Hi, I'd like us to make a cordless robotic cleaner for above-ground pools with flat floors, up to 60 m² and 2.5 m deep. Their owners mostly push a vacuum head round on a pole. They should be able to drop this in, leave it, fish it out and rinse out the dirt without tools. It has to find its own way round, turn back at the walls, run 1.2 hours on a charge and stop by itself out of the water. Shops compare cleaners by flow, so aim for 7.5 m³/h through the filter. Plan on 50,000 a year.

It lives in chlorinated water and needs IP68 at 2.5 m. Between the winter shed and a hot deck it sees -20 to 45 °C. Keep it under 4 kg dry. People will lift it with the pole hook we already sell, bent from 6 mm rod, and with water still inside, so the lifting point must take 80 N. It has to go in a carton 370 mm square and 250 mm high inside. The charger is fixed too: 12.6 V at 1 A, with a plug that takes two 2.5 mm pins 7 mm apart.

We mould plastic components, and our biggest press is 400 tonnes. Assembly is by hand, and I don't want more than 15 minutes of bench time in each one. Factory cost should stay near €45, so question every motor and every machined part.

## Design

## What the pool and the press ask

At 2.5 m the water presses with 25 kPa. On a dry housing 129 mm across that is about 330 N, so the electronics need a small, stiff, round housing. The lift is the other load case: 80 N from the hook down to the lowest part.

The carton allows 370 mm across, but the press doesn't. At 40 MPa in the cavity, a 370 mm disc needs about 440 t and a 330 mm disc about 350 t. The shell is therefore 330 mm, in two large mouldings: a chassis and a dome.

## One pump that cleans and drives

Driven wheels would need geared motors and more shaft seals besides the pump. At €45 they lose. The pump that draws water through the filter can also push the robot with its jet, and the wheels then run idle.

Water enters two floor slots of about 100 x 16 mm, rises through foam and 180 micron mesh, and only then reaches the impeller. Dirt stays in the chassis. The water leaves through one of two opposed outlets under a hinged flap.

Each outlet passes about 28 x 28 mm, or 8 cm². I estimate 4.7 m³/h, which is 1.3 kg/s at 1.6 m/s and gives 2.1 N of thrust. At 7.5 m³/h the jet alone would carry off 7 W (2.1 kg/s at 2.6 m/s), and filter and ducts take more. That costs running time, and I put the running time first.

## Turning back at the wall

A second pump or a powered valve could change the direction, but each adds an actuator. Instead the motor reverses. The impeller has seven straight blades, so it pumps alike both ways, at some cost in efficiency. A loose acetal shutter round it is carried by the swirl to one of two stops, 136° apart, and opens the duct for that direction. I estimate 15 to 23 N·mm of swirl against 7 to 10 of friction, so this needs early testing.

A bumper with a switch would need another seal to detect the wall. The handle does it instead: it pivots ±31° and works as a drag vane. At an estimated 16 m/min its 200 x 37 mm band feels about 0.3 N, 113 mm above the pivot, or 35 N·mm. Two counterweights right it with only about 4 N·mm at a stop, so it leans while the robot moves and stands up when the robot halts. A magnet in the handle's foot passes a Hall sensor behind the housing's wall, with no opening in it.

## Pump drive

The impeller is 56 mm across. Driven directly at 4,900 rpm, it would need 14 times the torque it takes at 1,300. A 12-tooth brass pinion inside a 45-tooth acetal ring gives 3.75:1 and sets the motor only 9.9 mm off centre. An external pair would need 17.1 mm.

I estimate 0.13 N·m at the impeller with seal friction. The brushed 545 motor gives 0.14 rated and 0.33 peak there. That is only 7% in hand on a guess, so the torque must be measured, and the impeller made smaller if it's short. At the peak, the tooth force is 24 N (0.33 N·m over 13.5 mm). It overhangs the nearer 686 bearing by 12 mm and loads it with about 90 N, against a static rating of some 350 N. The 5 mm hexagon of the 316 shaft sees about 14 MPa. Two greased lip seals keep the water out.

## The dry pod

Motor, cells and boards share one PC-ABS pod, closed by eight screws on a 3 mm O-ring squeezed 23%. Depth presses the lid harder onto it.

The charger's 12.6 V fixes three lithium cells in series: 11.1 V and 3.5 Ah. The motor loses about 8 W. Its drawn aluminium bracket spreads this over some 40 cm² of wetted roof, where 3.2 mm of plastic costs about 32 K (8 W x 3.2 mm / 0.2 W/m·K / 40 cm²).

Every lead stays inside the pod and runs to a plug on the control board. Four stainless pins are moulded into the floor: two for charging and two that sense water.

## Weight on the wheels

Without ballast the robot would barely sink, if at all. Eight steel discs, 50 x 6 mm, weigh 0.74 kg and add 6.3 N under water, which leaves about 6 N on the wheels. If the leading wheel catches, the jet tips with 2.1 N x 142 mm = 300 N·mm, while the weight holds with 6 N x 133 mm = 800.

The wheels stand on a cross. The front and rear ones sit 0.5 mm higher, so the jet rocks the robot onto the leading one, which alone steers. Their forks click round by hand in 3° steps to ±15°.

## Lifting and opening

The polycarbonate handle sees about 3 MPa at its crown under 80 N (3,600 N·mm on a 37 mm deep section). Its trunnions bear up against the dome, so the lift doesn't hang on the housing screws. Four acetal latches hold the chassis. If only two carry the load, each takes 40 N: about 15 MPa in its back and 23 MPa in the dome's 2.7 x 3.6 mm bar.

The owner opens the latches, lifts off the cover with the pod, and takes out the filter tray. The cover stands on six feet, clear of its button and electrodes. Four silicone valves drain the chassis when it leaves the water.

## How the pieces are made

At 50,000 a year nearly everything is moulded, with about 1° of draft on main walls and 0.6° on ribs. Walls are mostly 3.2 or 2.5 mm. ABS serves the chassis, cap, flaps and pump plate; polycarbonate the dome, handle and rockers; acetal the wheels, forks, latches, doors, shutter, impeller and ring gear. The polypropylene tray is moulded onto its mesh, which saves a bonding step.

Foam and mesh are die cut, ballast is blanked and zinc plated, and scrapers are cut from extrusion. The shaft and pins are cold headed, and the shaft is ground where it runs. The counterweights are sintered. Only the pinion is turned and hobbed.

Motor, pack, bearings, seals, O-rings, button, magnets, axles, clips and screws are bought.

## Order on the bench

Bearings, shaft and seals go into the pod's lid first, then the motor on its bracket. Board and pack go into the cup. The pod is closed and leak-tested before the pump plate and impeller are added. The cap, the bearing housings for the handle's feet and the pod are then screwed to the dome. The chassis takes ballast, doors, valves and wheels, and last come tray, cover and latches. Keys and unequal bosses stop the cap, pod, pump plate and tray from going in the wrong way round. There are 40 screws.

## Check against the brief

- **Pool of 60 m²:** to be tested. At 16 m/min, a 100 mm inlet sweeps 115 m² in 72 minutes, but the paths overlap.
- **Turning at walls:** to be tested, with the shutter's friction as the main risk.
- **1.2 hours:** to be tested. At an estimated 2.6 A, 3.2 Ah would give 1.23 hours with new cells and no reserve for ageing. The pack therefore has 3.5 Ah cells of the same size, which cost more: they give 1.35 hours, and still 1.2 with a tenth of their capacity gone.
- **7.5 m³/h:** missed, at an estimated 4.7. Through the same filter and ducts, 7.5 takes about four times the pumping power (1.6³), and so a larger motor and pack, which the model doesn't have. Before release I need your choice: can the shops sell 4.7, or may the cleaner cost and weigh more?
- **Stopping out of water:** to be tested.
- **Tool-free rinsing:** met, with four finger latches and a loose tray.
- **IP68 at 2.5 m:** to be tested, including seal wear.
- **-20 to 45 °C and chlorine:** to be tested. Charging is blocked below 0 °C.
- **Under 4 kg:** met, at 3.3 kg.
- **80 N lift:** not shown yet. The highest stress worked out is 23 MPa, against about 60 at polycarbonate's yield, but that omits the bar's corners and repeated lifts. Repeated 80 N lifts on two latches must prove it, or the bar gets deeper.
- **6 mm hook:** the rod fits, with 20 mm under the upright handle and about 10 mm at its stops. That leaves 14 and 4 mm for an upturned tip, so I need the hook's drawing.
- **Carton:** met, at 330 mm across and 224 mm high with the handle upright.
- **Charger:** met for the voltage and the 2.5 mm pins 7 mm apart. The plug's body must also enter a keyed 15 mm port, so please send its drawing.
- **400 t press:** to be tested. Both shells stay under 350 t at 40 MPa, but the polycarbonate dome may need a higher pressure. Its open ring allows about 57 MPa, which a filling analysis must confirm before the tool is cut.
- **15 minutes:** doubtful. At 8 s each the screws take over 5 minutes, and some 97 other pieces then get 6 s each, before welds, plugs and leak test. Pieces must merge, first the paired ballast discs, before a timed build.
- **€45:** not costed, which has to be done before release. One brushed motor, idle wheels, the magnetic wall sensor and the pressed bracket serve it.

The flaps have no seals and leak some thrust. They also weigh little under water, so their closing needs a trial.

design.py (build123d, millimetres) builds the pieces and their assembly, and ends with product, the parts list, where each made piece names the folder of its shop programs. Its other words: bodies: what moves as one, the first standing still; joins: how the copies of a body hold; joints: a tree, each at 0 in the pose drawn; after: joints that move first; holds_by: the pair that keeps a setting, or hand, or load; stops: copies that meet at the end of a range; couples: gears, screws, belts and cables; rolls: how it runs on the floor; cables: drawn only; order: each copy with the way it comes from, and how far; show: about six seconds of the product at work; comes_out: pulls right out; along: threaded on before the wire is fixed; limbs: a latch, tab or flap that bends as part of its piece; yearly: how many are made in a year; spec: the ratings, loads, sizes and flows of such a product; drives: what moves each axis. Part 1 of 3:

FILE: design.py
"""Cordless robotic pool cleaner: a pump jet drives it over the floor, and a drag vane reverses it at the wall."""
from functools import cache
from math import acos, cos, degrees, pi, radians, sin, sqrt, tan

from build123d import *


# ---- moulding and fastening
WALL, THIN_WALL = 3.2, 2.5
DRAFT, RIB_DRAFT, BORE_DRAFT, SHUT_OFF = 1.0, 0.6, 0.55, 3
PILOT, CLEARANCE, HEAD_ROOM, BOSS = 2.3, 3.2, 6.2, 6.6  # for 2.9 thread-forming screws
PC_PILOT = 2.5  # polycarbonate cracks round a tighter one
AXES, DIAGONALS = (0, 90, 180, 270), (45, 135, 225, 315)

# ---- chassis
RIM_R, SEAM_Z, SHELF_Z = 165, 58.5, 48.5
FLOOR_Z, SKIRT_Z = 19, 17.5
BOW_R, FLANK_R, FLANK_X = 141, 147.5, 89.5
RAMP_Y, RAMP_RISE = 110, 6.5
WHEEL_AT, WELL_R, BAY_R, WELL_FLARE, WELL_TOP = 133.5, 25, 28, 25, 52
ROCK = 0.5  # the front and rear wheels stand higher, so the jet rocks the robot onto the leading one, which alone steers
TOWER_BORE, TOWER_TOP, TOWER_BLEND = 12.7, 73.5, 2
SLEEVE_R, SERVICE_R = 64.7, 52  # the pod's sleeve, and the opening that bares its button
INLET_Y, INLET_L, INLET_W, INLET_TOP, INLET_LIP = 86, 100, 16, 29, 12
SCRAPER_Y, SCRAPER_L, SCRAPER_SLOT = 71, 138, 3.6
DRAINS = [(sx * 86, sy * 19) for sx in (1, -1) for sy in (1, -1)]
DRAIN_HOLES_R, DRAIN_HOLE, DRAIN_STUD = 8.3, 6.5, 4
SCREEN_R, SCREEN_RIM, SCREEN_Z = 16, 2, FLOOR_Z + WALL + 4  # a disc of mesh over each drain, above the settled sand
BALLAST_D, BALLAST_T, BALLAST_SLUGS = 50, 6, 2  # under water it leaves about 6 N on the wheels, so that the jet can't tip the robot over a caught wheel
BALLAST_LID_Z = FLOOR_Z + WALL + BALLAST_SLUGS * BALLAST_T + 1.7
DIRECTOR = 0.4  # the height of the lid's energy director
LID_LIP, CRUSH = 0.9, 0.6  # the lip that locates the lid, and a ridge under it that melts down on thick slugs
KEY_ANGLE = 62  # the lug that lets the tray in one way only

# ---- wheels
FLANGE_R, TREAD_R, WHEEL_W, AXLE_D, AXLE_L = 22.5, 19.5, 19, 4, 32
CHEEK_IN, CHEEK_OUT, CROWN_Z = 10.5, 15, 47.5
STEM_D, STEM_TIP_D, STEM_TOP = 12, 8, 80
STEM_CORD = 1.5  # an O-ring, squeezed by a fifth, holds the fork up against its detent
CLIP_Z, CLIP_GROOVE, CLIP_T = TOWER_TOP + 0.77 * STEM_CORD, 7, 0.9  # DIN 6799 7
PEG_AT, PEG_W, PEG_L = 16, 5, 4
STEER, CLICK = 15, 3  # one click is an arc of 2.5 m radius; with both forks turned the same way, each run starts on a new heading
LEAF_ROOT, LEAF_TIP, LEAF_W, LEAF_T, LEAF_FLEX = 10, 24, 8, 1.5, 3  # the detent's leaf: it holds about 200 N mm
RIDGE_L, RIDGE_DEPTH = 1.5, 0.55

# ---- latches, doors
LATCH_U, LATCH_Z, LATCH_W, LATCH_T, LATCH_TOP, LATCH_PIN, LATCH_SWING = 161, 42, 25, 2.8, 65, 3, 90
LATCH_BACK, LATCH_BEAD, LATCH_FLEX_Z, LATCH_FLEX = 1.3, 0.75, 12, 11  # its back bends to let the bead over the bar
HOOK_TIP, HEEL_L, HEEL_W = 157, 6, 8
LUG_V, LUG_T, LOOP_V, LOOP_T, LOOP_GRIP = LATCH_W / 2 + 0.3, 1.8, LATCH_W / 2 + 3.4, 1.4, 0.7
BAR_IN, BAR_OUT, BAR_TOP = 159.4, 162.1, 62.1
DOOR_Y, DOOR_T, DOOR_PIN, DOOR_TAIL, DOOR_TAIL_X, DOOR_SWING = 99, 1.8, 3, 6, 42, 60
DOOR_Z, DOOR_LUG_X = INLET_TOP + DOOR_T / 2, INLET_L / 2 + 4.8
KEEPER = 31  # each ballast lid lies so far, in x and y, from a door's pin, and keeps it down with an arm
BALLAST_AT = {(sx * (DOOR_LUG_X + KEEPER), sy * (DOOR_Y - KEEPER)): sy * (90 + sx * 45) for sx in (1, -1) for sy in (1, -1)}  # place: heading of that arm

# ---- dome
CROWN_CENTRE, CROWN_R = (74, 12), 107.5
OPENING_R, LEDGE_Z, COLLAR_R, COLLAR_TOP = 73.5, 118, 77, 120.3
GROOVE_W, GROOVE_DEPTH = 7.6, 2
POCKET_U, POCKET_R, POCKET_Z, WINDOW_U = 158.5, 14, 65.5, 149
DISH_X, DISH_R = 79.5, 32.5
FENCE_R, NOTCH_AT, NOTCH_R, LOBE_CORNER, FENCE_SIDE_X = 153, 130, 29, 16, 107
RECESS_U, RECESS_W = 143.2, 41
MOUNT_Z, POD_MOUNT_R, CAP_SCREW_R = 96, 81, 69.5
MOUNTS = {45: 2, 135: 2, 225: 0, 315: 0}  # angle: how far that boss enters the pod's lug, which locates the pod one way round
CAP_KEY_W, CAP_KEY_H = 6, 2  # a lug on the ledge lets the cap in one way round
VENTS, VENT_W, VENT_L = ((116.5, 0), (104, 90)), 1.6, 5  # radius and angle of the slits that let the air out above the wheels

# ---- filter
TRAY_TOP, TRAY_Z, TRAY_HUB_R, TRAY_BORDER, SPOKE_W = 63, 60.5, 74, 10, 8
TRAY_PINS = [(sx * a, sy * b) for a, b in ((51, 138), (138, 51)) for sx in (1, -1) for sy in (1, -1)]
SKIRT_R, SKIRT_BAY_R, SKIRT_CORNER, SKIRT_T = 151.6, 28.3, 10, 1.8  # the skirt stands on the chassis's shelf all round
WEEP_W, WEEP_H, WEEP_LAP = 20, 6.5, 3  # a meshed window in the skirt behind each latch
MESH_T, FOAM_T = 0.3, 8

# ---- cap and pump
CAP_R, CAP_PART_Z, SHOULDER_R, SHOULDER_Z, BEVEL_R, BEVEL_Z, CAP_TOP = 76.5, 121, 68.8, 155, 64.5, 158.5, 167
HINGE_Y, HINGE_Z, SEAT_LEAN = 74.4, 158.7, 20
FLAP_W, FLAP_L, FLAP_T, FLAP_HEEL, FLAP_PIN, FLAP_PIN_L = 31.2, 34.5, 2.2, 3.8, 2, 8
FLAP_SWING = 70
FRAME_W, FRAME_EDGE, FRAME_BLEND, OUTLET_W = 37.6, 1.2, 3, 28.6
DECK_Z, DECK_R, EYE_R, DECK_POST_R, DECK_POST_Z = 122, 64.5, 21, 53, 108
DECK_POSTS = {a: DECK_POST_Z + (3 if a % 180 == 45 else 0) for a in DIAGONALS}  # angle: height; two are higher, so the plate seats only with its tongues under the ducts
DECK_TOP = DECK_Z + THIN_WALL
WALL_FOOT = DECK_TOP + 0.2
CHAMBER_R, DUCT_FROM, GUARD_AT = 43.1, 26, (5.2, 63)  # each duct leaves the chamber on a tangent, past two finger guards
BLEED_Y, BLEED_W, BLEED_TAPER = 60, 2.8, 1.6  # a slit in a wall of each duct lets the air out from under the cap
SHUTTER_R, SHUTTER_T, SHUTTER_TOP, SHUTTER_PIN, SHUTTER_SWING = 42, 2.2, 159.5, 7, 68
SHUTTER_HUB_Z = 141  # hub and pivot reach into the impeller's well, below the line of the pressure on the ring, so that it doesn't tilt
SPOKE_Z, SPOKE_TIP = 145, 3  # the shutter's spokes are deep at the hub and shallow at the ring, where the swirl is fast
GATE_HALF, GATE_TOP, STOP_W, STOP_Z = 42, 152, 4, 156.5  # the shutter's gate and its stop
IMPELLER_R, IMPELLER_TOP, BLADES, BLADE_ROOT, TIP_GAP = 28, 143.5, 7, 0.8, 1.3
SLINGER_R, SLINGER_Z = 9, 121
SHAFT_D, SHAFT_Z, SHAFT_HEAD_D, SHAFT_SEAT_D, SHAFT_SEAT_Z = 6, 88, 8.6, 7, 89.5
JOURNAL_D, TRACK_D = SHAFT_D + 0.006, SHAFT_D - 0.02  # k5 in the bearings, h9 under the seals
HEX, HEX_Z, SHAFT_SHOULDER_Z, SHAFT_TOP = 5, 124, 132, 139.5
IMPELLER_WELL_Z = SHAFT_SHOULDER_Z - 0.1  # the washer bears on steel, and leaves the impeller this play
THREAD_D, THREAD_PITCH, RELIEF_D, THREAD_Z = 4, 0.7, 3.1, SHAFT_SHOULDER_Z + 1.2  # M4
BEARING_Z, BEARING_D, BEARING_W = 101, 13, 5  # two of 686
SEAL_Z, SEAL_D, SEAL_W = 111.5, 15, 4  # lip seals 6 x 15 x 4
MODULE, PRESSURE_ANGLE, SHIFT, BACKLASH, PINION_TEETH, RING_TEETH = 0.6, 20, 0.4, 0.2, 12, 45
PINION_Z, PINION_W, RING_GEAR_Z, RING_GEAR_R, GEAR_WEB_Z, GEAR_WEB = 87.5, 7, 88.5, 16.4, 95.7, 2.2
GEAR_HUB_R, GEAR_HUB_TOP = 5.1, BEARING_Z - 0.5

# ---- pod
POD_R, POD_BOTTOM, POD_SPLIT, POD_FLANGE_R, POD_SCREW_R = 64.5, 22.5, 83, 68.5, 70.5
POD_SCREWS = AXES + DIAGONALS
FEET, FEET_R, FEET_L, FEET_T = 6, 50, 10, 2.2  # the lifted cover stands on them, clear of its button and electrodes
HOOD_R, HOOD_Z = RING_GEAR_R + 2, BEARING_Z - 1.3  # the lid's hollow over the ring gear
RING_R, RING_CORD = 64.5, 3  # O-ring 126 x 3
MOTOR_Z, MOTOR_L, MOTOR_D, MOTOR_PILOT, MOTOR_HOLES, MOTOR_SHAFT = 83, 50, 35.8, 13, 25, 3.175  # 545 can motor
MOTOR_X, PINION_BORE = -MODULE * (RING_TEETH - PINION_TEETH) / 2, MOTOR_SHAFT - 0.025
ARMATURE_D = 23
BRACKET_T, BRACKET_R, BRACKET_BACK = 2, 57.5, 24  # 40 cm2 of it lie on the wetted roof, in thermal compound, and carry the motor's 8 W away
PAN_R, PAN_ANGLE, PAN_BEND, BRACKET_Z = 26.5, 60, 4, MOUNT_Z - WALL - BRACKET_T
BRACKET_SCREWS = [(37, 22.5), (46, 157.5), (46, 247.5), (46, 292.5)]  # radius and angle, under the roof's ribs
HOLE_PEG, SLOT_PEG, PEG_D, PEG_SLOT_L = (-42, -26), (36, -26), 3, 4.5  # they locate the bracket, and so the gears' mesh
PACK_Y, PACK_Z, PACK_L, PACK_T = 38.5, 28.5, 70, 19  # three 18650 cells
PAD_L, PAD_W, PAD_T = 60, 16, 10
BOARD_Z, BOARD_T, BOARD_R, BOARD_BACK, BOARD_BORE, BOARD_BAY = 46, 1.6, 57, 14, 23, 21
BOARD_SCREWS = [(49, 7), (-49, 7), (24, -45), (-24, -45)]
PLUGS = {  # first pin, step to the next, pins
    "battery": ((36, 7.8), (-3.96, 0), 3), "motor": ((29.5, -12.4), (0, -3.96), 2), "charger": ((-38.5, 8.5), (2.5, 0), 2),
    "button": ((-3, -29), (2, 0), 4), "water": ((10, -29), (2, 0), 2), "hall": ((-17, -29), (2, 0), 3)}
HALL_PLUG = ((-5, 2), (0, -2), 3)
HALL_AT, HALL_L, HALL_W, HALL_CORNER, HALL_SCREWS = (49.5, 0, 79), 20, 32, 8, [(0, 11.5), (0, -11.5)]
BUTTON_AT, BUTTON_D = (0, -37), 12
PORT_AT, PORT_R, PORT_DEPTH, PORT_PITCH = (-33, -22), 7.5, 6, 7
PIN_D, PIN_L, PIN_COLLAR, PIN_COLLAR_T, PIN_COVER, PIN_TAIL = 2.5, 10.5, 4.2, 1.2, 2, 3
PIN_BOSS = PIN_COLLAR_T + PIN_COVER
PORT_PINS = [(PORT_AT[0] + s * PORT_PITCH / 2, PORT_AT[1], POD_BOTTOM + 1 + PIN_L) for s in (1, -1)]
WATER_PINS = [(x, y, POD_BOTTOM - 2 + PIN_L) for x, y in ((30, -28), (38, -17))]

# ---- handle
PIVOT_Z, FOOT_X, TILT = 92.5, 90, 31
HANDLE_TOP, HANDLE_X, BAND, HANDLE_T, BORDER, WEB_T = 224, 104.5, 37, 9, 4.5, 1.8
RIBS = [(0, 0), (23.5, 25), (46.5, 50), (65, 82)]  # x at the lower and at the upper border
SOCKET_TOP, SOCKET_L, SOCKET_T, TONGUE_L, TONGUE_T, TONGUE_H = 23, 16.5, 12.4, 11.2, 7.4, 12
FOOT_SCREW_Z = SOCKET_TOP - TONGUE_H / 2
WEIGHT_SEAT = 1.7  # under the screw's head
TRUNNION_D, HOUSING_L, HOUSING_R, HOUSING_SCREW_Y = 6.6, 30.5, 28, 35
HOUSING_WALL, ROCKER_PLAY = 1.8, 0.7  # the play lets the vane swing freely whatever the span of its feet
HOUSING_SCREWS = [(sx * FOOT_X, sy * HOUSING_SCREW_Y) for sx in (1, -1) for sy in (1, -1)]
SPOUT_W, SPOUT_H, SPOUT_DROP, SPOUT_WALL = 9, 6.5, 29.2, 1.5  # a gutter under the rocker drains water and grit out through the dome's inner wall
SPOUT_END = FENCE_SIDE_X + 1 - FOOT_X
WEIGHT_R, WEIGHT_ANGLE, WEIGHT_T, WEIGHT_SCREW, WEIGHT_THREAD, ROCKER_T = 24.5, 55, 19.5, (10, -14), 10, 4.2
MAGNET_AT, MAGNET_D, MAGNET_L, MAGNET_Z = 17.5, 10, 10, -3  # north pole inward: 3 mT across the sensor at either stop, of opposite signs
WEIGHT_POCKET = MAGNET_Z + MAGNET_L + 0.1


# ---- features that many pieces share
def lean(height, angle=DRAFT):
    return abs(height) * tan(radians(angle))


def polar(r, angle):
    return r * cos(radians(angle)), r * sin(radians(angle))


def outline(*corners):
    """A face through corners (a, b), or (a, b, radius) where one is rounded."""
    if sum(p[0] * q[1] - q[0] * p[1] for p, q in zip(corners, corners[1:] + corners[:1])) < 0:
        corners = corners[::-1]
    face = Face(Wire.make_polygon([(c[0], c[1], 0) for c in corners]))
    for a, b, radius in (c for c in corners if len(c) == 3):
        face = face.fillet_2d(radius, [face.vertices().sort_by_distance((a, b, 0))[0]])
    return face


def oblong(length, width, radius=0, at=(0, 0)):
    return outline(*[(at[0] + sx * length / 2, at[1] + sy * width / 2, *([radius] if radius else [])) for sx, sy in ((1, 1), (-1, 1), (-1, -1), (1, -1))])


def turned(*corners):
    """A section (r, z) revolved about z."""
    with BuildPart() as body:
        with BuildSketch(Plane.XZ):
            add(outline(*corners))
        revolve(axis=Axis.Z)
    return body.part


def post(d, z0, z1, angle=RIB_DRAFT):
    """A boss or core pin, d across at z0, that narrows toward z1."""
    return turned((0, z0), (d / 2, z0), (d / 2 - lean(z1 - z0, angle), z1), (0, z1))


def pilot(z0, z1, d=PILOT):
    """The cored hole for a thread-forming screw, from its mouth at z0."""
    return post(d + 0.1, z0, z1, BORE_DRAFT)


def ring_rib(inner, outer, z0, z1, angle=RIB_DRAFT):
    """A round wall with its root at z0, and these radii at its tip, z1."""
    more = lean(z1 - z0, angle)
    return turned((inner - more, z0), (outer + more, z0), (outer, z1), (inner, z1))


def drafted(sketch, z0, z1, angle=RIB_DRAFT):
    """The sketch stands at z0 and narrows toward z1."""
    with BuildPart() as body:
        with BuildSketch():
            add(sketch)
        extrude(amount=abs(z1 - z0), taper=angle)
        if z1 < z0:
            mirror(about=Plane.XY, mode=Mode.REPLACE)
    return body.part.moved(Location((0, 0, z0)))


def across(section, plane, half):
    """A section on that plane, extruded to both sides."""
    with BuildPart() as body:
        with BuildSketch(plane):
            add(section)
        extrude(amount=half, both=True)
    return body.part


def cradle(a, z, d, way):
    """An open bearing with a flared mouth, for a pin of d; way is +1 if it opens upward."""
    r = d / 2 + 0.05
    with BuildSketch() as hole:
        with Locations((a, z)):
            Circle(r)
        add(outline(*[(a + s * w, z + way * h) for s in (1, -1) for w, h in ((r, 0), (r + 0.03, r), (r + 0.4, 1.6 * d))[::s]]))
    return hole.sketch


def vee(at, radius, reach=175):
    """The flaring notch round a wheel on the +x axis."""
    apex = at - radius / sin(radians(WELL_FLARE))
    half = (reach - apex) * tan(radians(WELL_FLARE))
    return outline((apex, 0, radius), (reach, -half), (reach, half))


# ---- chassis
WHEELS = {"front": (0, -WHEEL_AT, ROCK), "rear": (0, WHEEL_AT, ROCK), "left": (-WHEEL_AT, 0, 0), "right": (WHEEL_AT, 0, 0)}
WELLS = [Rot(0, 0, a) * Pos(0, 0, ROCK if a % 180 else 0) for a in AXES]


def hull(inset, top):
    """The chassis's outside, set in by inset: tub, rim shelf and wheel wells."""
    floor = FLOOR_Z + inset
    with BuildSketch() as housing:
        with Locations((WHEEL_AT, 0)):
            Circle(WELL_R - 0.3 + inset)
        add(oblong(40, 30 + 2 * inset, at=(WHEEL_AT + 20, 0)))
        Circle(RIM_R - WALL - 0.5 + inset, mode=Mode.INTERSECT)
    with BuildPart() as flanks:
        add(post(2 * (FLANK_R - inset), SHELF_Z + WALL + 1, floor, DRAFT))
        add(drafted(oblong(100, 320, at=(FLANK_X + inset + 49.5, 0)), SHELF_Z + WALL + 2, floor - 1, DRAFT), mode=Mode.INTERSECT)
    with BuildPart() as body:
        add(post(2 * (BOW_R - inset), SHELF_Z + WALL + 1, floor, DRAFT))
        with PolarLocations(0, 2):
            add(flanks.part)
        for side in (1, -1):
            add(across(outline((side * RAMP_Y, floor), (side * (2 * BOW_R - RAMP_Y), floor + 2 * RAMP_RISE), (side * 175, 0), (side * RAMP_Y, 0)), Plane.YZ, 160), mode=Mode.SUBTRACT)
        with PolarLocations(0, 4):
            add(drafted(vee(WHEEL_AT, BAY_R + inset), SKIRT_Z - 1, SHELF_Z + WALL + 2, DRAFT), mode=Mode.SUBTRACT)
        edge = RIM_R - inset
        add(turned((0, SHELF_Z + inset), (edge - lean(SEAM_Z - SHELF_Z, 3), SHELF_Z + inset, 1), (edge + lean(top - SEAM_Z, 3), top), (0, top)))
        with Locations(*WELLS):
            add(drafted(housing.sketch, SHELF_Z - 1 + inset, WELL_TOP + inset, 2), mode=Mode.SUBTRACT)
    return body.part


def peg_way(swing):
    """The hole for a fork's peg, about the stem; swing lengthens it to a curved slot."""
    with BuildSketch() as way:
        if swing:
            Circle(PEG_AT + PEG_L / 2 + 0.5)
            Circle(PEG_AT - PEG_L / 2 - 0.3, mode=Mode.SUBTRACT)
            apex = PEG_W / 2 / sin(radians(swing))
            add(outline((0, apex), (-lean(40, swing), apex - 40), (lean(40, swing), apex - 40)), mode=Mode.INTERSECT)
            add(oblong(40, 40, at=(0, -20)), mode=Mode.INTERSECT)
        else:
            add(oblong(PEG_W + 0.4, PEG_L + 0.6, at=(0, -PEG_AT)))
    return way.sketch


def detent_vee(length):
    """The ridge on a fork's leaf, or a groove for it in the housing's roof, about the stem."""
    tip, side = WELL_TOP + RIDGE_DEPTH, RIDGE_DEPTH + 0.7
    return across(outline((-side, tip - side), (side, tip - side), (0, tip)), Plane.XZ.offset(RIDGE_L / 2 + 0.1 - LEAF_TIP), length / 2)


def door_stop():
    """The section of a wedge on which the open door's tail lies flat."""
    def face(along):
        (ty, tz), (ny, nz) = polar(along, -DOOR_SWING), polar(DOOR_T / 2, -DOOR_SWING - 90)
        return DOOR_Y + ty + ny, DOOR_Z + tz + nz

    top, foot, back = face(2.2), face(DOOR_TAIL + 3.5), INLET_Y + INLET_W / 2 + 1
    return outline((back, foot[1]), foot, top, (back, top[1]))


def inlet_duct():
    """One inlet with its lips, the scraper's channel, and the door's lugs and stops."""
    mid = FLOOR_Z + WALL / 2
    with BuildPart() as stop:
        add(across(door_stop(), Plane.YZ, 2))
        add(drafted(oblong(2.4, 30, 0, (0, DOOR_Y)), mid, DOOR_Z), mode=Mode.INTERSECT)
    with BuildPart() as duct:
        for z in (INLET_TOP, INLET_LIP):
            add(drafted(oblong(INLET_L + 4.4, INLET_W + 4.4, 4.2, (0, INLET_Y)), mid, z))
        add(drafted(oblong(SCRAPER_L + 3.6, SCRAPER_SLOT + 3.6, 1.5, (0, SCRAPER_Y)), mid, INLET_LIP + 1))
        add(drafted(oblong(SCRAPER_L - 0.2, SCRAPER_SLOT, 0, (0, SCRAPER_Y)), INLET_LIP, FLOOR_Z, 0.5), mode=Mode.SUBTRACT)
        for side in (1, -1):
            add(drafted(oblong(2.6, 8, 0.5, (side * DOOR_LUG_X, DOOR_Y)), mid, DOOR_Z + 3))
            add(across(cradle(DOOR_Y, DOOR_Z, DOOR_PIN, 1), Plane.YZ.offset(side * DOOR_LUG_X), 1.6), mode=Mode.SUBTRACT)
        with Locations((DOOR_TAIL_X, 0), (-DOOR_TAIL_X, 0)):
            add(stop.part)
    return duct.part


def latch_notch():
    return drafted(oblong(12, LATCH_W + 0.6, 0, (BAR_OUT + 5.85, 0)), SHELF_Z - 0.01, SEAM_Z + 0.5)


def latch_lugs():
    """On each side a fork bears the latch's pin; beside it a loop springs aside for the pin's end, and closes the hole."""
    root, tip, middle = SHELF_Z + 1, LATCH_Z - 4.5, LATCH_U - 1.2
    with BuildPart() as loop:
        add(drafted(oblong(8, LOOP_T, 0.3, (middle, LOOP_V + LOOP_T / 2)), root, tip))
        add(across(outline((LOOP_V, tip + 1.5), (LOOP_V, tip - 0.1), (LOOP_V + 0.7, tip - 0.1)), Plane.YZ.offset(middle), 5), mode=Mode.SUBTRACT)
    with BuildPart() as lugs:
        add(drafted(oblong(8, LUG_T, 0.3, (middle, LUG_V + LUG_T / 2)), root, LATCH_Z - 2))
        add(across(cradle(LATCH_U, LATCH_Z, LATCH_PIN, -1), Plane.XZ, 20), mode=Mode.SUBTRACT)
        add(loop.part)
        mirror(about=Plane.XZ)
    return lugs.part


def loop_windows():
    """The mould forms each loop's slot from above, through the shelf, and shuts off on both sides of the loop."""
    top, floor = SEAM_Z + 0.5, LATCH_Z - LATCH_PIN / 2 - 0.05
    with BuildPart() as windows:
        add(across(outline(*[(LOOP_V + LOOP_T / 2 + s * (LOOP_T / 2 + 0.1 + lean(z - floor, SHUT_OFF)), z) for s in (1, -1) for z in (floor, top)[::s]]), Plane.YZ.offset(LATCH_U), 5))
        add(drafted(oblong(LATCH_PIN + 0.1 + 2 * lean(top - floor, RIB_DRAFT), 10, 0, (LATCH_U, LOOP_V)), top, floor), mode=Mode.INTERSECT)
        mirror(about=Plane.XZ)
    return windows.part


def make_chassis():
    inside, tower_r, roof = FLOOR_Z + WALL, TOWER_BORE / 2 + WALL, WELL_TOP + WALL
    with BuildPart() as skirt:
        add(ring_rib(FLANK_R - 3.4, FLANK_R - 0.9, inside - 0.5, SKIRT_Z, DRAFT))
        add(drafted(oblong(100, 320, at=(FLANK_X + 50.3, 0)), inside, SKIRT_Z - 1, DRAFT), mode=Mode.INTERSECT)
        add(drafted(vee(WHEEL_AT, BAY_R + 0.3), SKIRT_Z - 1, inside, DRAFT), mode=Mode.SUBTRACT)
    with BuildPart() as chassis:
        add(hull(0, SEAM_Z))
        add(hull(WALL, SEAM_Z + 1), mode=Mode.SUBTRACT)
        with PolarLocations(0, 2):
            add(skirt.part)
        # latch seats with a drain slot on each side of the heel, and the tabs that enter the dome's grooves
        with PolarLocations(0, 4, 45):
            add(drafted(oblong(3.2, 2 * LOOP_V + 1, 0.5, (BAR_OUT - 0.7, 0)), SHELF_Z + 1, SEAM_Z))
            add(latch_lugs())
            add(latch_notch(), mode=Mode.SUBTRACT)
            add(loop_windows(), mode=Mode.SUBTRACT)
            for side in (1, -1):
                add(drafted(oblong(6, 5, 1.5, (WINDOW_U + 4.5, side * (HEEL_W + 0.5))), SHELF_Z - 1, SHELF_Z + WALL + 1, 0), mode=Mode.SUBTRACT)
        with PolarLocations(0, 4):
            add(drafted(oblong(GROOVE_DEPTH - 0.4, GROOVE_W - 0.5, 0.3, (RIM_R - GROOVE_DEPTH / 2 + 0.1, 0)), SEAM_Z, SEAM_Z + 3.5, 3))
        add(Rot(0, 0, KEY_ANGLE) * drafted(oblong(6, 2, 0.5, (FENCE_R - 2.5, 0)), SHELF_Z + 1, SHELF_Z + WALL + 4))
        # stem towers, peg holes and the grooves of the detents
        with Locations(*WELLS):
            add(drafted(oblong(3, 5.5, 1, (WHEEL_AT - 9.7, 0)), WELL_TOP + 1, STEM_TOP))
        with Locations(*WHEELS.values()):
            add(turned((0, WELL_TOP + 1), (tower_r + 3, WELL_TOP + 1), (tower_r + 3, roof), (tower_r, roof, TOWER_BLEND), (tower_r - 0.3, TOWER_TOP, 0.5), (0, TOWER_TOP)))
            add(post(TOWER_BORE, WELL_TOP - 1, TOWER_TOP - WALL), mode=Mode.SUBTRACT)
            add(post(STEM_TIP_D + 0.3, TOWER_TOP - WALL - 1, TOWER_TOP + 1, 0), mode=Mode.SUBTRACT)
        for x, y, z in WHEELS.values():
            swing = 0 if x else STEER
            with Locations((x, y, z)):
                with PolarLocations(0, 2 if swing else 1):
                    add(drafted(peg_way(swing), WELL_TOP - 1, roof + 1, 0), mode=Mode.SUBTRACT)
                with Locations(*[Rot(0, 0, a) for a in range(-swing, swing + 1, CLICK)]):
                    add(detent_vee(RIDGE_L + 0.7), mode=Mode.SUBTRACT)
        # sleeve for the pod; notches for its feet let the cover in only with the jets along the wheels
        add(ring_rib(SLEEVE_R, SLEEVE_R + 1.8, inside - 1, TRAY_Z))
        add(post(2 * SERVICE_R, FLOOR_Z - 1, inside + 1, 3), mode=Mode.SUBTRACT)
        with PolarLocations(FEET_R, FEET):
            add(drafted(oblong(FEET_L + 2, FEET_T + 2, 1), FLOOR_Z - 1, inside + 1, 3), mode=Mode.SUBTRACT)
        # inlets, and drains with a rim for each one's mesh
        with PolarLocations(0, 2):
            add(inlet_duct())
            add(drafted(oblong(INLET_L + 0.2, INLET_W + 0.2, 2, (0, INLET_Y)), INLET_LIP - 1, INLET_TOP + 1), mode=Mode.SUBTRACT)
        with Locations(*DRAINS):
            add(ring_rib(SCREEN_R - SCREEN_RIM, SCREEN_R, inside - 1, SCREEN_Z))
            with Locations((0, 0, FLOOR_Z)):
                Cylinder(DRAIN_STUD / 2, 3 * WALL, mode=Mode.SUBTRACT)
                with PolarLocations(DRAIN_HOLES_R, 6):
                    Cylinder(DRAIN_HOLE / 2, 3 * WALL, mode=Mode.SUBTRACT)
        # ballast pockets
        with Locations(*BALLAST_AT):
            add(ring_rib(BALLAST_D / 2 + 0.4, BALLAST_D / 2 + 2.2, inside - 1, BALLAST_LID_Z))
    return chassis.part


def make_ballast():
    with BuildPart() as slug:
        Cylinder(BALLAST_D / 2, BALLAST_T, align=(Align.CENTER, Align.CENTER, Align.MIN))
    return slug.part


def make_ballast_lid():
    """It is welded ultrasonically: the energy director on its rim melts into the pocket's wall. Its arm keeps a door's pin in the lug."""
    r, reach = BALLAST_D / 2, KEEPER * sqrt(2)
    director = [(r + 1.3 - 0.7 * DIRECTOR, 0), (r + 1.3, -DIRECTOR), (r + 1.3 + 0.7 * DIRECTOR, 0)]
    ridge = [(r - 1.3, -LID_LIP), (r - 0.95, -LID_LIP - CRUSH), (r - 0.6, -LID_LIP)]
    with BuildPart() as lid:
        add(turned((0, 0), (r - 1.4, 0), *ridge, (r, -LID_LIP), (r + 0.3, 0.3 - LID_LIP), (r + 0.3, 0), *director, (r + 2.2, 0), (r + 2.1, 2, 0.5), (0, 2)))
        add(drafted(outline((r, -5), (reach + 2.5, -2.2, 2), (reach + 2.5, 2.2, 2), (r, 5)), 0, 2, 2))
        with Locations((reach, 0)):
            add(post(DOOR_PIN - 0.2, 1, DOOR_Z + DOOR_PIN / 2 + 0.1 - BALLAST_LID_Z))
    return lid.part


def make_inlet_door():
    """Its hinge is the x axis; the plate lies toward -y and the two tails are its stops."""
    reach, half = DOOR_Y - INLET_Y + INLET_W / 2 + 2, INLET_L / 2 + 3
    with BuildPart() as door:
        with BuildSketch():
            add(outline((-half, 1.5), (-half, -reach, 4), (half, -reach, 4), (half, 1.5)))
            for side in (1, -1):
                add(oblong(6, DOOR_TAIL, 0.5, (side * DOOR_TAIL_X, DOOR_TAIL / 2)))
        extrude(amount=DOOR_T / 2, both=True)
        for side in (1, -1):
            with Locations((side * half, 0)):
                Cylinder(DOOR_PIN / 2 - 0.1, 8, rotation=(0, 90, 0))
    return door.part


def scraper_section():
    """Two barbs on each side hold its head in the channel."""
    root, barb, top = SCRAPER_SLOT / 2 - 0.05, SCRAPER_SLOT / 2 + 0.4, FLOOR_Z
    side = [(0.6, 1), (0.9, top - 8), (root, top - 6.5), (root, top - 5), (barb, top - 5), (root, top - 2.5), (barb, top - 2.5), (root - 0.4, top)]
    return side + [(-y, z) for y, z in side[::-1]]


def make_scraper():
    with BuildPart() as blade:
        with BuildSketch(Plane.YZ):
            add(outline(*scraper_section()))
        extrude(amount=SCRAPER_L / 2, both=True)
    return blade.part


def make_drain_valve():
    """A thin umbrella under the floor: suction shuts it, and the water's weight opens it in air."""
    r, rim = DRAIN_STUD / 2, DRAIN_HOLES_R + DRAIN_HOLE / 2 + 1.8
    with BuildPart() as valve:
        add(turned((0, -2), (3, -2), (4.5, -0.9), (rim, -0.6), (rim, 0), (r, 0), (r, WALL), (r + 0.7, WALL), (r + 0.7, WALL + 0.6), (1.2, WALL + 2.4), (0, WALL + 2.4)))
    return valve.part


def make_drain_mesh():
    """It is welded onto the rim round a drain, so that the dirt stays in when the water runs out."""
    with BuildPart() as mesh:
        Cylinder(SCREEN_R, MESH_T, align=(Align.CENTER, Align.CENTER, Align.MIN))
    return mesh.part


def make_latch():
    """Its pivot is the y axis and +x points outward; the hook's bead snaps behind the dome's bar."""
    top, under, bar, inner = LATCH_TOP - LATCH_Z, BAR_TOP - LATCH_Z + 0.05, BAR_IN - LATCH_U, LATCH_T - LATCH_BACK
    tip, shelf, r, end = HOOK_TIP - LATCH_U, LATCH_Z - SHELF_Z, LATCH_PIN / 2 - 0.02, LOOP_V + LOOP_GRIP + 0.1
    with BuildSketch() as section:
        add(outline((0, 0), (LATCH_T, 0), (LATCH_T, top, 2.5), (tip, top, 0.8), (tip, under - 0.1), ((tip + bar) / 2, under - LATCH_BEAD), (bar - 0.05, under),
                    (inner, under, 0.8), (inner, LATCH_T, 1.2), (0, LATCH_T)))
        Circle(LATCH_T)
    heel = outline((0, 1), (shelf, 2 - HEEL_L), (shelf, -HEEL_L), (shelf + 1.5, -HEEL_L), (0, -2.6))  # its end lies flat under the shelf when the latch is open
    with BuildPart() as latch:
        for side in (1, -1):
            add(Plane.XZ * drafted(section.sketch, 0, side * LATCH_W / 2))
            add(Plane.XZ * drafted(heel, 0, side * HEEL_W / 2))
            add(Plane.XZ * turned((0, side * (LATCH_W / 2 - 1)), (r, side * (LATCH_W / 2 - 1)), (r - 0.05, side * end, 0.2), (0, side * end)))
    return latch.part


def make_wheel():
    """Its axis is z, with the flange toward +z."""
    half, hub, bore = WHEEL_W / 2, CHEEK_IN - 0.4, AXLE_D / 2 + 0.1
    with BuildPart() as wheel:
        add(turned((bore + 0.4, -hub), (4.3, -hub), (4.6, 2, 0.8), (TREAD_R - 2.5, 2, 1), (TREAD_R - 2.3, -half), (TREAD_R - 0.2, -half, 1), (TREAD_R, half - 4),
                   (FLANGE_R, half - 4, 1.95), (FLANGE_R, half, 1.95), (TREAD_R - 2.3, half, 1), (TREAD_R - 2.5, 4.5, 1), (4.5, 4.5, 0.8), (4.3, hub), (bore + 0.4, hub),
                   (bore + lean(hub, RIB_DRAFT), hub - 0.3), (bore, 0), (bore + lean(hub, RIB_DRAFT), 0.3 - hub)))
    return wheel.part


def fork_gap(reach=25):
    """The room for the wheel, the hollow of the stem, and the notch in which the detent's leaf stands."""
    with BuildPart() as gap:
        add(drafted(oblong(2 * CHEEK_IN + 0.5, 2 * reach), FLANGE_R - 12, CROWN_Z))
        add(drafted(oblong(LEAF_W + 2.6, reach - LEAF_ROOT - 0.5, 0, (0, (reach + LEAF_ROOT - 0.5) / 2)), CROWN_Z - 1, WELL_TOP - 0.5))
        add(post(STEM_D - 4.4, CROWN_Z - 1, TOWER_TOP - WALL - 3))
        add(post(3.4, TOWER_TOP - WALL - 4, STEM_TOP - 3))
    return gap.part


def make_fork():
    """It stands on the floor under its stem; its peg points forward, and the detent's leaf back."""
    top, neck = WELL_TOP - 0.5, TOWER_TOP - WALL - 0.5
    with BuildSketch() as cheek:
        add(outline((-18.5, top, 1), (-18.5, CROWN_Z - 3, 3), (-8, FLANGE_R - 9.5, 7.5), (8, FLANGE_R - 9.5, 7.5), (18.5, CROWN_Z - 3, 3), (18.5, top, 1)))
    recess = outline((-15, CROWN_Z - 1, 1.5), (-10, FLANGE_R + 9, 2), (10, FLANGE_R + 9, 2), (15, CROWN_Z - 1, 1.5))
    with BuildPart() as fork:
        for side in (1, -1):
            add(Plane.YZ * drafted(cheek.sketch, 0, side * CHEEK_OUT))
            add(Plane.YZ * drafted(recess, side * (CHEEK_OUT + 0.5), side * (CHEEK_OUT - 2.2), 3), mode=Mode.SUBTRACT)
            add(Plane.YZ * Pos(0, FLANGE_R) * turned((0, side * (CHEEK_OUT - 1)), (5.8, side * (CHEEK_OUT - 1)), (5.7, side * (CHEEK_OUT + 2), 0.8), (0, side * (CHEEK_OUT + 2))))
        r = STEM_TIP_D / 2
        add(turned((0, top - 1), (9, top - 1), (9, WELL_TOP), (STEM_D / 2, WELL_TOP), (STEM_D / 2, neck - 0.6), (STEM_D / 2 - 0.6, neck), (r, neck), (r, CLIP_Z),
                   (CLIP_GROOVE / 2, CLIP_Z), (CLIP_GROOVE / 2, CLIP_Z + CLIP_T + 0.05), (r, CLIP_Z + CLIP_T + 0.05), (r, STEM_TOP - 2.5), (r - 2, STEM_TOP), (0, STEM_TOP)))
        with Locations((0, -PEG_AT, top - 1)):
            Box(PEG_W, PEG_L, WALL + 3.5, align=(Align.CENTER, Align.CENTER, Align.MIN))
        add(fork_gap(), mode=Mode.SUBTRACT)
        with BuildSketch(Plane.XY.offset(top)):
            add(outline((-LEAF_W / 2, LEAF_ROOT - 0.5), (LEAF_W / 2, LEAF_ROOT - 0.5), (LEAF_W / 2, LEAF_TIP, 2), (-LEAF_W / 2, LEAF_TIP, 2)))
        extrude(amount=-LEAF_T)
        add(detent_vee(RIDGE_L))
        with Locations((0, 0, FLANGE_R)):
            Cylinder(AXLE_D / 2 - 0.04, 3 * CHEEK_OUT, rotation=(0, 90, 0), mode=Mode.SUBTRACT)
    return fork.part


# ---- filter
def lobes(grow):
    """The four-lobed line of the dome's inner wall, grown outward."""
    with BuildSketch() as plan:
        Circle(FENCE_R + grow)
        with PolarLocations(0, 4):
            add(vee(NOTCH_AT, NOTCH_R - grow), mode=Mode.SUBTRACT)
        fillet([v for v in plan.vertices() if abs(Vector(v).length - FENCE_R - grow) < 0.01], LOBE_CORNER + grow)
    return plan.sketch


def fence(grow):
    """That line with its recesses at the latches and its flats behind the rocker housings."""
    with BuildSketch() as plan:
        add(lobes(grow))
        Rectangle(2 * (FENCE_SIDE_X + grow), 60)
        with PolarLocations(0, 4, 45):
            add(oblong(30, RECESS_W - 2 * grow, 4 - grow, (RECESS_U + grow + 15, 0)), mode=Mode.SUBTRACT)
    return plan.sketch


def skirt_line(inset):
    """The outside of the tray's skirt, set in by inset: it follows the walls of the wheel bays, and passes behind the latches."""
    with BuildSketch() as plan:
        Circle(SKIRT_R - inset)
        with PolarLocations(0, 4):
            add(vee(WHEEL_AT, SKIRT_BAY_R + inset), mode=Mode.SUBTRACT)
        fillet([v for v in plan.vertices() if abs(Vector(v).length - SKIRT_R + inset) < 0.01], SKIRT_CORNER - inset)
        with PolarLocations(WINDOW_U - inset + 5, 4, 45):
            Rectangle(10, 80, mode=Mode.SUBTRACT)
    return plan.sketch


def filter_sheet(inset, bore):
    with BuildSketch() as plan:
        add(skirt_line(inset))
        Circle(bore, mode=Mode.SUBTRACT)
    return plan.sketch


def tray_bays():
    with BuildSketch() as bays:
        add(lobes(3 - TRAY_BORDER))
        Circle(TRAY_HUB_R, mode=Mode.SUBTRACT)
        with PolarLocations(0, 4, 45):
            add(oblong(160, SPOKE_W, at=(80, 0)), mode=Mode.SUBTRACT)
            add(oblong(30, RECESS_W + 8, 7, (RECESS_U - 5 + 15, 0)), mode=Mode.SUBTRACT)
        with Locations(*TRAY_PINS):
            Circle(5, mode=Mode.SUBTRACT)
        Rectangle(2 * FENCE_SIDE_X, SPOKE_W, mode=Mode.SUBTRACT)
    return bays.sketch


def make_filter_tray():
    """The mesh lies on it at z = 0."""
    top, foot = TRAY_TOP - TRAY_Z, SHELF_Z + WALL - TRAY_Z
    with BuildPart() as skirt:
        add(drafted(skirt_line(0), 0, foot, DRAFT))
        add(drafted(skirt_line(SKIRT_T - lean(1)), foot - 1, 1, DRAFT), mode=Mode.SUBTRACT)
        add(Rot(0, 0, KEY_ANGLE) * drafted(oblong(8, 3, 0, (FENCE_R - 2.5, 0)), foot - 1, foot + 4.5, 2), mode=Mode.SUBTRACT)
        with PolarLocations(WINDOW_U, 4, 45):
            add(drafted(oblong(8, WEEP_W), foot - 1, foot + WEEP_H, 2), mode=Mode.SUBTRACT)
    with BuildPart() as tray:
        with BuildSketch():
            add(lobes(3))
            add(skirt_line(-0.4))
            Rectangle(2 * (FENCE_SIDE_X + 3), 60)
            with PolarLocations(0, 4, 45):
                add(oblong(20, LATCH_W + 11, 1, (WINDOW_U + 0.2 + 10, 0)), mode=Mode.SUBTRACT)
            add(tray_bays(), mode=Mode.SUBTRACT)
            Circle(SLEEVE_R + 0.5, mode=Mode.SUBTRACT)
        extrude(amount=top)
        add(skirt.part)
        add(ring_rib(SLEEVE_R + 0.7, SLEEVE_R + 2.1, top - 1, top + 5, DRAFT))
        add(ring_rib(SLEEVE_R + 2.4, SLEEVE_R + 3.9, 1, foot, DRAFT))
        with Locations(*TRAY_PINS):
            add(turned((0, top - 1), (3, top - 1), (2.8, top + 6, 0.8), (0, top + 6)))
            add(post(3, -1, top + 4.5, DRAFT), mode=Mode.SUBTRACT)
    return tray.part


MESH_PLAN, FOAM_PLAN = (SKIRT_T + 0.3, SLEEVE_R + 5.3), (SKIRT_T - 1, SLEEVE_R + 3)  # the foam is 1 larger all round than its room


def mesh_plan():
    """It is notched where the cores of the tray's pegs stand."""
    with BuildSketch() as plan:
        add(filter_sheet(*MESH_PLAN))
        for x, y in TRAY_PINS:
            add(Rot(0, 0, Vector(x, y).get_signed_angle(Vector(1, 0))) * oblong(12, 5, 2.4, (Vector(x, y).length + 3.5, 0)), mode=Mode.SUBTRACT)
    return plan.sketch


def make_filter_mesh():
    with BuildPart() as mesh:
        extrude(mesh_plan(), amount=MESH_T)
    return mesh.part


def make_window_mesh():
    """It is heat-welded over a window in the skirt, and reaches down to the shelf; x runs down from the tray."""
    high = TRAY_Z - SHELF_Z - WALL
    with BuildPart() as mesh:
        extrude(oblong(high, WEEP_W + 2 * WEEP_LAP, 0.5, (high / 2, 0)), amount=MESH_T)
    return mesh.part


def make_foam_layer():
    with BuildPart() as foam:
        extrude(filter_sheet(*FOAM_PLAN), amount=FOAM_T)
    return foam.part


# ---- dome
@cache
def crown(inset, bottom=SEAM_Z):
    """The dome's smooth body, set in by inset."""
    (cx, cz), r, edge = CROWN_CENTRE, CROWN_R - inset, RIM_R - inset
    corner = edge - 0.25
    shoulder = (corner, cz + sqrt(r ** 2 - (corner - cx) ** 2))
    with BuildPart() as body:
        with BuildSketch(Plane.XZ) as section:
            with BuildLine():
                Polyline((cx, cz + r), (0, cz + r), (0, bottom), (edge, bottom), shoulder)
                RadiusArc(shoulder, (cx, cz + r), -r)
            make_face()
            fillet(section.vertices().sort_by_distance((*shoulder, 0))[0], 9 - inset)
        revolve(axis=Axis.Z)
    return body.part.rotate(Axis.Z, 22)


def groove_ways(grow):
    """Seen from above: four grooves, of which the two under the flaps flare toward the cap."""
    half = GROOVE_W / 2 + lean(COLLAR_TOP + 5 - SEAM_Z) + grow
    with BuildSketch() as flared:
        with BuildLine():
            Polyline((half, 106), (half, 175), (-half, 175), (-half, 106))
            RadiusArc((-half, 106), (-half - 28 + grow, 78 + grow), 28 - grow)
            Polyline((-half - 28 + grow, 78 + grow), (-half - 28 + grow, 60), (half + 28 - grow, 60), (half + 28 - grow, 78 + grow))
            RadiusArc((half + 28 - grow, 78 + grow), (half, 106), 28 - grow)
        make_face()
        add(oblong(2 * half + 40, 200, at=(0, 100)), mode=Mode.INTERSECT)
    with BuildPart() as ways:
        with PolarLocations(0, 2):
            add(drafted(flared.sketch, COLLAR_TOP + 5, SEAM_Z - 3, DRAFT))
            add(drafted(oblong(70, 2 * half, at=(140, 0)), COLLAR_TOP + 5, SEAM_Z - 3, DRAFT))
    return ways.part


def pocket_plan(grow):
    r = POCKET_R + grow
    with BuildSketch() as plan:
        with Locations((POCKET_U, 0)):
            Circle(r)
        add(oblong(20, 2 * r, at=(POCKET_U + 10, 0)))
    return plan.sketch

def latch_window():
    """What is cut from a pocket's floor: it leaves the bar, and a window behind it for the latch's bead."""
    with BuildPart() as window:
        add(across(outline((WINDOW_U - 0.1, POCKET_Z + 1), (WINDOW_U, TRAY_TOP - 0.3), (BAR_IN - 0.5, BAR_TOP), (BAR_OUT - 0.1, BAR_TOP, 0.5), (BAR_OUT, SEAM_Z - 1),
            (175, SEAM_Z - 1), (175, POCKET_Z + 1)), Plane.XZ, 20))
        add(drafted(pocket_plan(-0.5), POCKET_Z + 2, SEAM_Z - 2, 1.5), mode=Mode.INTERSECT)
    return window.part


def dish_plan(grow):
    with BuildSketch() as plan:
        with Locations((DISH_X, 0)):
            Circle(DISH_R + grow)
        Circle(COLLAR_R + THIN_WALL + 0.2 - grow, mode=Mode.SUBTRACT)
        fillet(plan.vertices().sort_by(Axis.X)[:2], 2 + grow)
    return plan.sketch


def rocker_slot():
    """The slot in the dish's floor; its sloping ends are the handle's stops."""
    ends = [(SOCKET_T / 2 / cos(radians(TILT)) + lean(z - PIVOT_Z, TILT), z) for z in (MOUNT_Z - 1, MOUNT_Z + THIN_WALL + 1)]
    return across(outline(*ends, *[(-y, z) for y, z in ends[::-1]]), Plane.YZ.offset(FOOT_X), SOCKET_L / 2 + ROCKER_PLAY)


def gusset(root, tip, z0, z1, out=False):
    """A web along x, to both sides or only outward, that shortens from root at z0 to tip at z1."""
    with BuildPart() as web:
        for z, length, thick in ((z0, root, 1.4 + 2 * lean(z1 - z0, RIB_DRAFT)), (z1, tip, 1.4)):
            with BuildSketch(Plane.XY.offset(z)):
                Rectangle(length, thick, align=(Align.MIN if out else Align.CENTER, Align.CENTER))
        loft(ruled=True)
    return web.part


def make_dome():
    high, ledge = COLLAR_TOP + 5, LEDGE_Z - THIN_WALL
    with BuildPart() as grooves:
        add(groove_ways(0))
        add(crown(GROOVE_DEPTH, SEAM_Z - 4), mode=Mode.SUBTRACT)
    with BuildPart() as ridges:
        add(groove_ways(THIN_WALL))
        add(crown(WALL + GROOVE_DEPTH, SEAM_Z - 4), mode=Mode.SUBTRACT)
    with BuildPart() as clamp_wall:
        add(drafted(fence(0.85 + lean(high - TRAY_TOP, RIB_DRAFT)), high, TRAY_TOP))
        add(drafted(fence(-0.85), TRAY_TOP - 1, high + 1), mode=Mode.SUBTRACT)
        with PolarLocations(FENCE_SIDE_X, 2):
            add(drafted(oblong(8, SPOUT_W + 0.6), TRAY_TOP - 1, PIVOT_Z - SPOUT_DROP + SPOUT_H + 0.2), mode=Mode.SUBTRACT)
    with BuildPart() as room:
        add(crown(WALL, SEAM_Z - 1))
        add(ridges.part, mode=Mode.SUBTRACT)
        add(clamp_wall.part, mode=Mode.SUBTRACT)
        with PolarLocations(0, 4, 45):
            add(drafted(pocket_plan(THIN_WALL + 0.9), 100, TRAY_TOP, 1.5), mode=Mode.SUBTRACT)
            add(drafted(oblong(12, 2 * POCKET_R + 4, 0, (BAR_IN + 5.9, 0)), TRAY_TOP + 1, SEAM_Z - 2), mode=Mode.SUBTRACT)
        with PolarLocations(0, 2):
            add(drafted(dish_plan(THIN_WALL + 0.2), high, MOUNT_Z, DRAFT), mode=Mode.SUBTRACT)
        with Locations(*HOUSING_SCREWS):
            add(post(BOSS + 0.7, high, MOUNT_Z), mode=Mode.SUBTRACT)
        for angle, enters in MOUNTS.items():
            with Locations(polar(POD_MOUNT_R, angle)):
                add(post(BOSS + 0.7, high, MOUNT_Z - enters), mode=Mode.SUBTRACT)
        with PolarLocations(POD_MOUNT_R, 4, 45):
            add(gusset(38, 16, high, MOUNT_Z + 3).rotate(Axis.Z, 90), mode=Mode.SUBTRACT)
            add(gusset(16, 6, high, MOUNT_Z + 4, True), mode=Mode.SUBTRACT)
    with BuildPart() as dome:
        add(crown(0))
        add(room.part, mode=Mode.SUBTRACT)
        add(grooves.part, mode=Mode.SUBTRACT)
        # the seat for the cap, with four ears for its screws
        add(turned((0, high), (0, ledge - 3), (COLLAR_R - 0.8, ledge - 3), (COLLAR_R - 0.9, ledge + 0.5), (COLLAR_R + 0.5, ledge + 0.5), (COLLAR_R + 0.5, high)), mode=Mode.SUBTRACT)
        add(turned((OPENING_R, ledge), (COLLAR_R + THIN_WALL - 0.1, ledge), (COLLAR_R + THIN_WALL, LEDGE_Z), (COLLAR_R + THIN_WALL - 0.1, COLLAR_TOP), (COLLAR_R, COLLAR_TOP),
            (COLLAR_R - 0.1, LEDGE_Z), (OPENING_R, LEDGE_Z)))
        with BuildSketch(Plane.XY.offset(ledge)):
            with PolarLocations(CAP_SCREW_R + 1, 4, 45):
                RectangleRounded(10, 10, 3)
            with PolarLocations(CAP_SCREW_R, 4, 45):
                Circle(CLEARANCE / 2, mode=Mode.SUBTRACT)
        extrude(amount=THIN_WALL)
        add(drafted(oblong(CAP_KEY_W, 4, 0, (0, COLLAR_R - 1)), LEDGE_Z - 0.5, LEDGE_Z + CAP_KEY_H, 3))
        # latch pockets: a floor, a window, and the bar that the latch takes
        with PolarLocations(0, 4, 45):
            add(drafted(pocket_plan(lean(100 - POCKET_Z, 1.5)), 100, POCKET_Z, 1.5), mode=Mode.SUBTRACT)
            add(latch_window(), mode=Mode.SUBTRACT)
        # dishes for the handle's feet
        with PolarLocations(0, 2):
            add(drafted(dish_plan(0.1), high, MOUNT_Z + THIN_WALL, DRAFT), mode=Mode.SUBTRACT)
            add(rocker_slot(), mode=Mode.SUBTRACT)
        with Locations(*HOUSING_SCREWS):
            add(pilot(MOUNT_Z - 1, MOUNT_Z + 18, PC_PILOT), mode=Mode.SUBTRACT)
        for angle, enters in MOUNTS.items():
            with Locations(polar(POD_MOUNT_R, angle)):
                add(pilot(MOUNT_Z - enters - 1, LEDGE_Z - 1, PC_PILOT), mode=Mode.SUBTRACT)
        for radius, angle in VENTS:
            with PolarLocations(radius, 2, angle):
                add(drafted(oblong(VENT_W + 0.2, VENT_L, 0.4), MOUNT_Z + 4, LEDGE_Z), mode=Mode.SUBTRACT)
    return dome.part


# ---- cap, flaps and pump
def cap_body(inset, bottom):
    """The cap's cone, bevel and crown, set in by inset."""
    bevel, top = (BEVEL_R - 0.4 * inset, BEVEL_Z - inset), CAP_TOP - inset
    radius = (bevel[0] ** 2 + (top - bevel[1]) ** 2) / (2 * (top - bevel[1]))
    foot = CAP_R - inset + (0.1 if inset else -0.1)
    with BuildPart() as body:
        with BuildSketch(Plane.XZ):
            with BuildLine():
                Polyline((0, top), (0, bottom), (foot, bottom), (CAP_R - inset, CAP_PART_Z), (SHOULDER_R - inset, SHOULDER_Z - 0.5 * inset), bevel)
                RadiusArc(bevel, (0, top), -radius)
            make_face()
        revolve(axis=Axis.Z)
    return body.part


def seat(down, out):
    """(y, z) of a point of the rear outlet: down its sloping seat from the hinge, and out from the seat."""
    a = radians(SEAT_LEAN)
    return HINGE_Y + down * sin(a) + out * cos(a), HINGE_Z - down * cos(a) + out * sin(a)


ROOF_EDGE, SILL_EDGE = (HINGE_Y - FLAP_T - 0.3, BEVEL_Z - THIN_WALL), (HINGE_Y - 1.1, LEDGE_Z - 1)
SILL_FOOT = (SILL_EDGE[0] - 0.3, DECK_TOP)


def flap_recess():
    with BuildPart() as recess:
        add(across(outline(seat(FLAP_L + 0.4, 0), seat(FLAP_L + 0.4, 8), (85, CAP_TOP), (55, CAP_TOP), (55, BEVEL_Z), (ROOF_EDGE[0] - 0.1, BEVEL_Z), ROOF_EDGE,
            (seat(2.9, 0)[0], ROOF_EDGE[1])), Plane.YZ, 25))
        add(drafted(oblong(FLAP_W + 1.2, 60, 0, (0, 75)), CAP_TOP + 1, CAP_PART_Z, 0.5), mode=Mode.INTERSECT)
    return recess.part


def outlet_frame():
    corner = seat(FLAP_L + 3, FLAP_T)
    with BuildPart() as frame:
        add(across(outline((60, CAP_PART_Z), (CAP_R, CAP_PART_Z), corner, (*seat(-2.3, FLAP_T), 2.2), (HINGE_Y - 3, HINGE_Z + 2.8, 3), (BEVEL_R - 3, BEVEL_Z - 0.1),
            (60, BEVEL_Z - 0.1)), Plane.YZ, 25))
        add(drafted(oblong(FRAME_W, 60, 0, (0, 75)), CAP_PART_Z - 1, CAP_TOP), mode=Mode.INTERSECT)
        fillet([e for e in frame.edges() if abs(e.center().X) > FLAP_W / 2 and e.center().Y > BEVEL_R - 2 and e.center().Z > corner[1]], FRAME_EDGE)
        add(flap_recess(), mode=Mode.SUBTRACT)
    return frame.part


def outlet_inside():
    """The outlet's window from the chamber's side."""
    with BuildPart() as way:
        add(across(outline((55, SILL_EDGE[1]), SILL_EDGE, ROOF_EDGE, (55, ROOF_EDGE[1])), Plane.YZ, 25))
        add(drafted(oblong(OUTLET_W + 0.4, 60, 0, (0, 75)), LEDGE_Z - 1, CAP_TOP), mode=Mode.INTERSECT)
    return way.part


def outlet_outside():
    """The outlet's window from the flap's side, with its sloping sill."""
    with BuildPart() as way:
        add(across(outline((SILL_FOOT[0] - 0.5, DECK_TOP), seat(FLAP_L - 2, 0), seat(FLAP_L - 2, 1), (seat(2.9, 1)[0], ROOF_EDGE[1] + 0.5),
            (ROOF_EDGE[0] + 0.1, ROOF_EDGE[1] + 0.5), (ROOF_EDGE[0] - 0.3, ROOF_EDGE[1] - 0.5)), Plane.YZ, 25))
        add(drafted(oblong(OUTLET_W + 0.4, 60, 0, (0, 75)), CAP_TOP, LEDGE_Z), mode=Mode.INTERSECT)
    return way.part


def volute(grow):
    """The pump's round chamber, with a tangent duct to each outlet."""
    half, start = OUTLET_W / 2 + 0.6, polar(CHAMBER_R, DUCT_FROM)
    bend, tongue = (CHAMBER_R - half * cos(radians(DUCT_FROM))) / sin(radians(DUCT_FROM)), sqrt(CHAMBER_R ** 2 - half ** 2)
    with BuildSketch() as plan:
        with BuildLine():
            for side in (1, -1):
                Polyline(*[(x, side * y) for x, y in (start, (half, bend), (half, 85), (-half, 85), (-half, tongue))])
            ThreePointArc(start, (CHAMBER_R, 0), (start[0], -start[1]))
            ThreePointArc((-half, tongue), (-CHAMBER_R, 0), (-half, -tongue))
        make_face()
        fillet([v for v in plan.vertices() if start[1] + 1 < abs(v.Y) < 80], 3)
        if grow:
            offset(amount=grow)
    return plan.sketch


def make_cap():
    with BuildPart() as walls:
        add(drafted(volute(1.4 + lean(CAP_TOP - WALL_FOOT, 0.5)), CAP_TOP, WALL_FOOT, 0.5))
        add(drafted(volute(0), WALL_FOOT - 1, CAP_TOP + 1, 0.5), mode=Mode.SUBTRACT)
        # the shutter's stop and pivot
        add(drafted(oblong(5, STOP_W, 0, (SHUTTER_R - 0.6, 0)), SHUTTER_TOP + 2, STOP_Z, DRAFT))
        add(ring_rib(SHUTTER_PIN / 2 - 1.4, SHUTTER_PIN / 2, CAP_TOP - 1, SHUTTER_HUB_Z, BORE_DRAFT).rotate(Axis.Z, 90))
        with PolarLocations(0, 2):
            add(drafted(oblong(14, BLEED_W, 0, (OUTLET_W / 2 + 4, BLEED_Y)), WALL_FOOT - 0.5, ROOF_EDGE[1], BLEED_TAPER), mode=Mode.SUBTRACT)
    with BuildPart() as room:
        add(cap_body(THIN_WALL, LEDGE_Z - 1))
        add(walls.part, mode=Mode.SUBTRACT)
        with PolarLocations(CAP_SCREW_R, 4, 45):
            add(drafted(oblong(12, BOSS + 0.6, 3.2, (2.4, 0)), SHOULDER_Z + 3, LEDGE_Z), mode=Mode.SUBTRACT)
    with BuildPart() as cap:
        add(cap_body(0, LEDGE_Z))
        with PolarLocations(0, 2):
            add(outlet_frame())
        fillet([e for e in cap.edges().filter_by(GeomType.HYPERBOLA) if e.length > FLAP_L - 5], FRAME_BLEND)
        add(room.part, mode=Mode.SUBTRACT)
        with PolarLocations(0, 2):
            add(outlet_inside(), mode=Mode.SUBTRACT)
            add(outlet_outside(), mode=Mode.SUBTRACT)
            with Locations((0, HINGE_Y, HINGE_Z)):
                Cylinder(FLAP_PIN / 2 - 0.01, FRAME_W + 2, rotation=(0, 90, 0), mode=Mode.SUBTRACT)
        with PolarLocations(CAP_SCREW_R, 4, 45):
            add(pilot(LEDGE_Z - 1, LEDGE_Z + 17), mode=Mode.SUBTRACT)
        with GridLocations(2 * GUARD_AT[0], 2 * GUARD_AT[1], 2, 2):
            add(drafted(oblong(2, 12, 0.8), BEVEL_Z - 0.3, WALL_FOOT, 0.5))
        add(drafted(oblong(CAP_KEY_W + 0.6, 10, 0, (0, CAP_R)), LEDGE_Z - 0.5, LEDGE_Z + CAP_KEY_H + 0.2, 3), mode=Mode.SUBTRACT)
    return cap.part


def make_shutter():
    """A ring round the impeller with one gate, toward +x. The swirl takes it by its spokes to the stop, where the gate meets that spin's duct."""
    inner, bore, hub_top = SHUTTER_R - SHUTTER_T, SHUTTER_PIN / 2 + 0.15, CAP_TOP - THIN_WALL - 1
    low, high, taper = lean(GATE_TOP - WALL_FOOT, BORE_DRAFT), lean(SHUTTER_TOP - GATE_TOP, DRAFT), lean(hub_top - SHUTTER_HUB_Z, DRAFT)
    spoke = oblong(inner - bore - 0.5, 2, 0, ((inner + bore + 1.5) / 2, 0))
    with BuildSketch() as notch:
        apex, (x, y) = -STOP_W / 2 / sin(radians(SHUTTER_SWING)), polar(60, SHUTTER_SWING)
        add(outline((apex, 0), (apex + x, -y), (60, -y), (60, y), (apex + x, y)))
        Circle(inner - 3, mode=Mode.SUBTRACT)
    with BuildPart() as spokes:
        with PolarLocations(0, 3, 60):
            add(drafted(spoke, GATE_TOP, SHUTTER_TOP, DRAFT))
            add(drafted(spoke, GATE_TOP, SPOKE_Z))
        add(turned((bore, SPOKE_Z), (SHUTTER_R, GATE_TOP - SPOKE_TIP / 2), (SHUTTER_R, GATE_TOP + SPOKE_TIP / 2), (bore, SHUTTER_TOP)), mode=Mode.INTERSECT)
    with BuildPart() as shutter:
        add(turned((inner + low, WALL_FOOT), (SHUTTER_R - low, WALL_FOOT), (SHUTTER_R, GATE_TOP), (SHUTTER_R - high, SHUTTER_TOP), (inner + high, SHUTTER_TOP), (inner, GATE_TOP)))
        add(drafted(outline((5, 0), polar(70, -GATE_HALF), polar(70, GATE_HALF)), WALL_FOOT - 1, GATE_TOP, DRAFT), mode=Mode.SUBTRACT)
        add(turned((bore, SHUTTER_HUB_Z), (bore + 2, SHUTTER_HUB_Z), (bore + 2.2, GATE_TOP), (bore + 2, hub_top), (bore + taper + 0.5, hub_top), (bore + taper, hub_top - 0.6)))
        add(spokes.part)
        add(drafted(notch.sketch, SHUTTER_TOP + 2, STOP_Z - 0.6, DRAFT), mode=Mode.SUBTRACT)
    return shutter.part


def make_flap():
    """Its hinge is the x axis; the plate runs toward +y, with its outer face up."""
    with BuildSketch() as section:
        add(outline((-FLAP_HEEL, 0), (FLAP_L, 0), (FLAP_L, FLAP_T, 0.6), (-FLAP_HEEL, FLAP_T, 1.5)))
        Circle(FLAP_T)
    with BuildPart() as flap:
        add(across(section.sketch, Plane.YZ, FLAP_W))
        add(drafted(oblong(FLAP_W, 60, 0, (0, 15)), 0, 5, DRAFT) + drafted(oblong(FLAP_W, 60, 0, (0, 15)), 0, -5, DRAFT), mode=Mode.INTERSECT)
        with Locations((FLAP_W / 2, 0), (-FLAP_W / 2, 0)):
            Cylinder(FLAP_PIN / 2 + 0.12, 2 * FLAP_PIN_L - 3, rotation=(0, 90, 0), mode=Mode.SUBTRACT)
    return flap.part
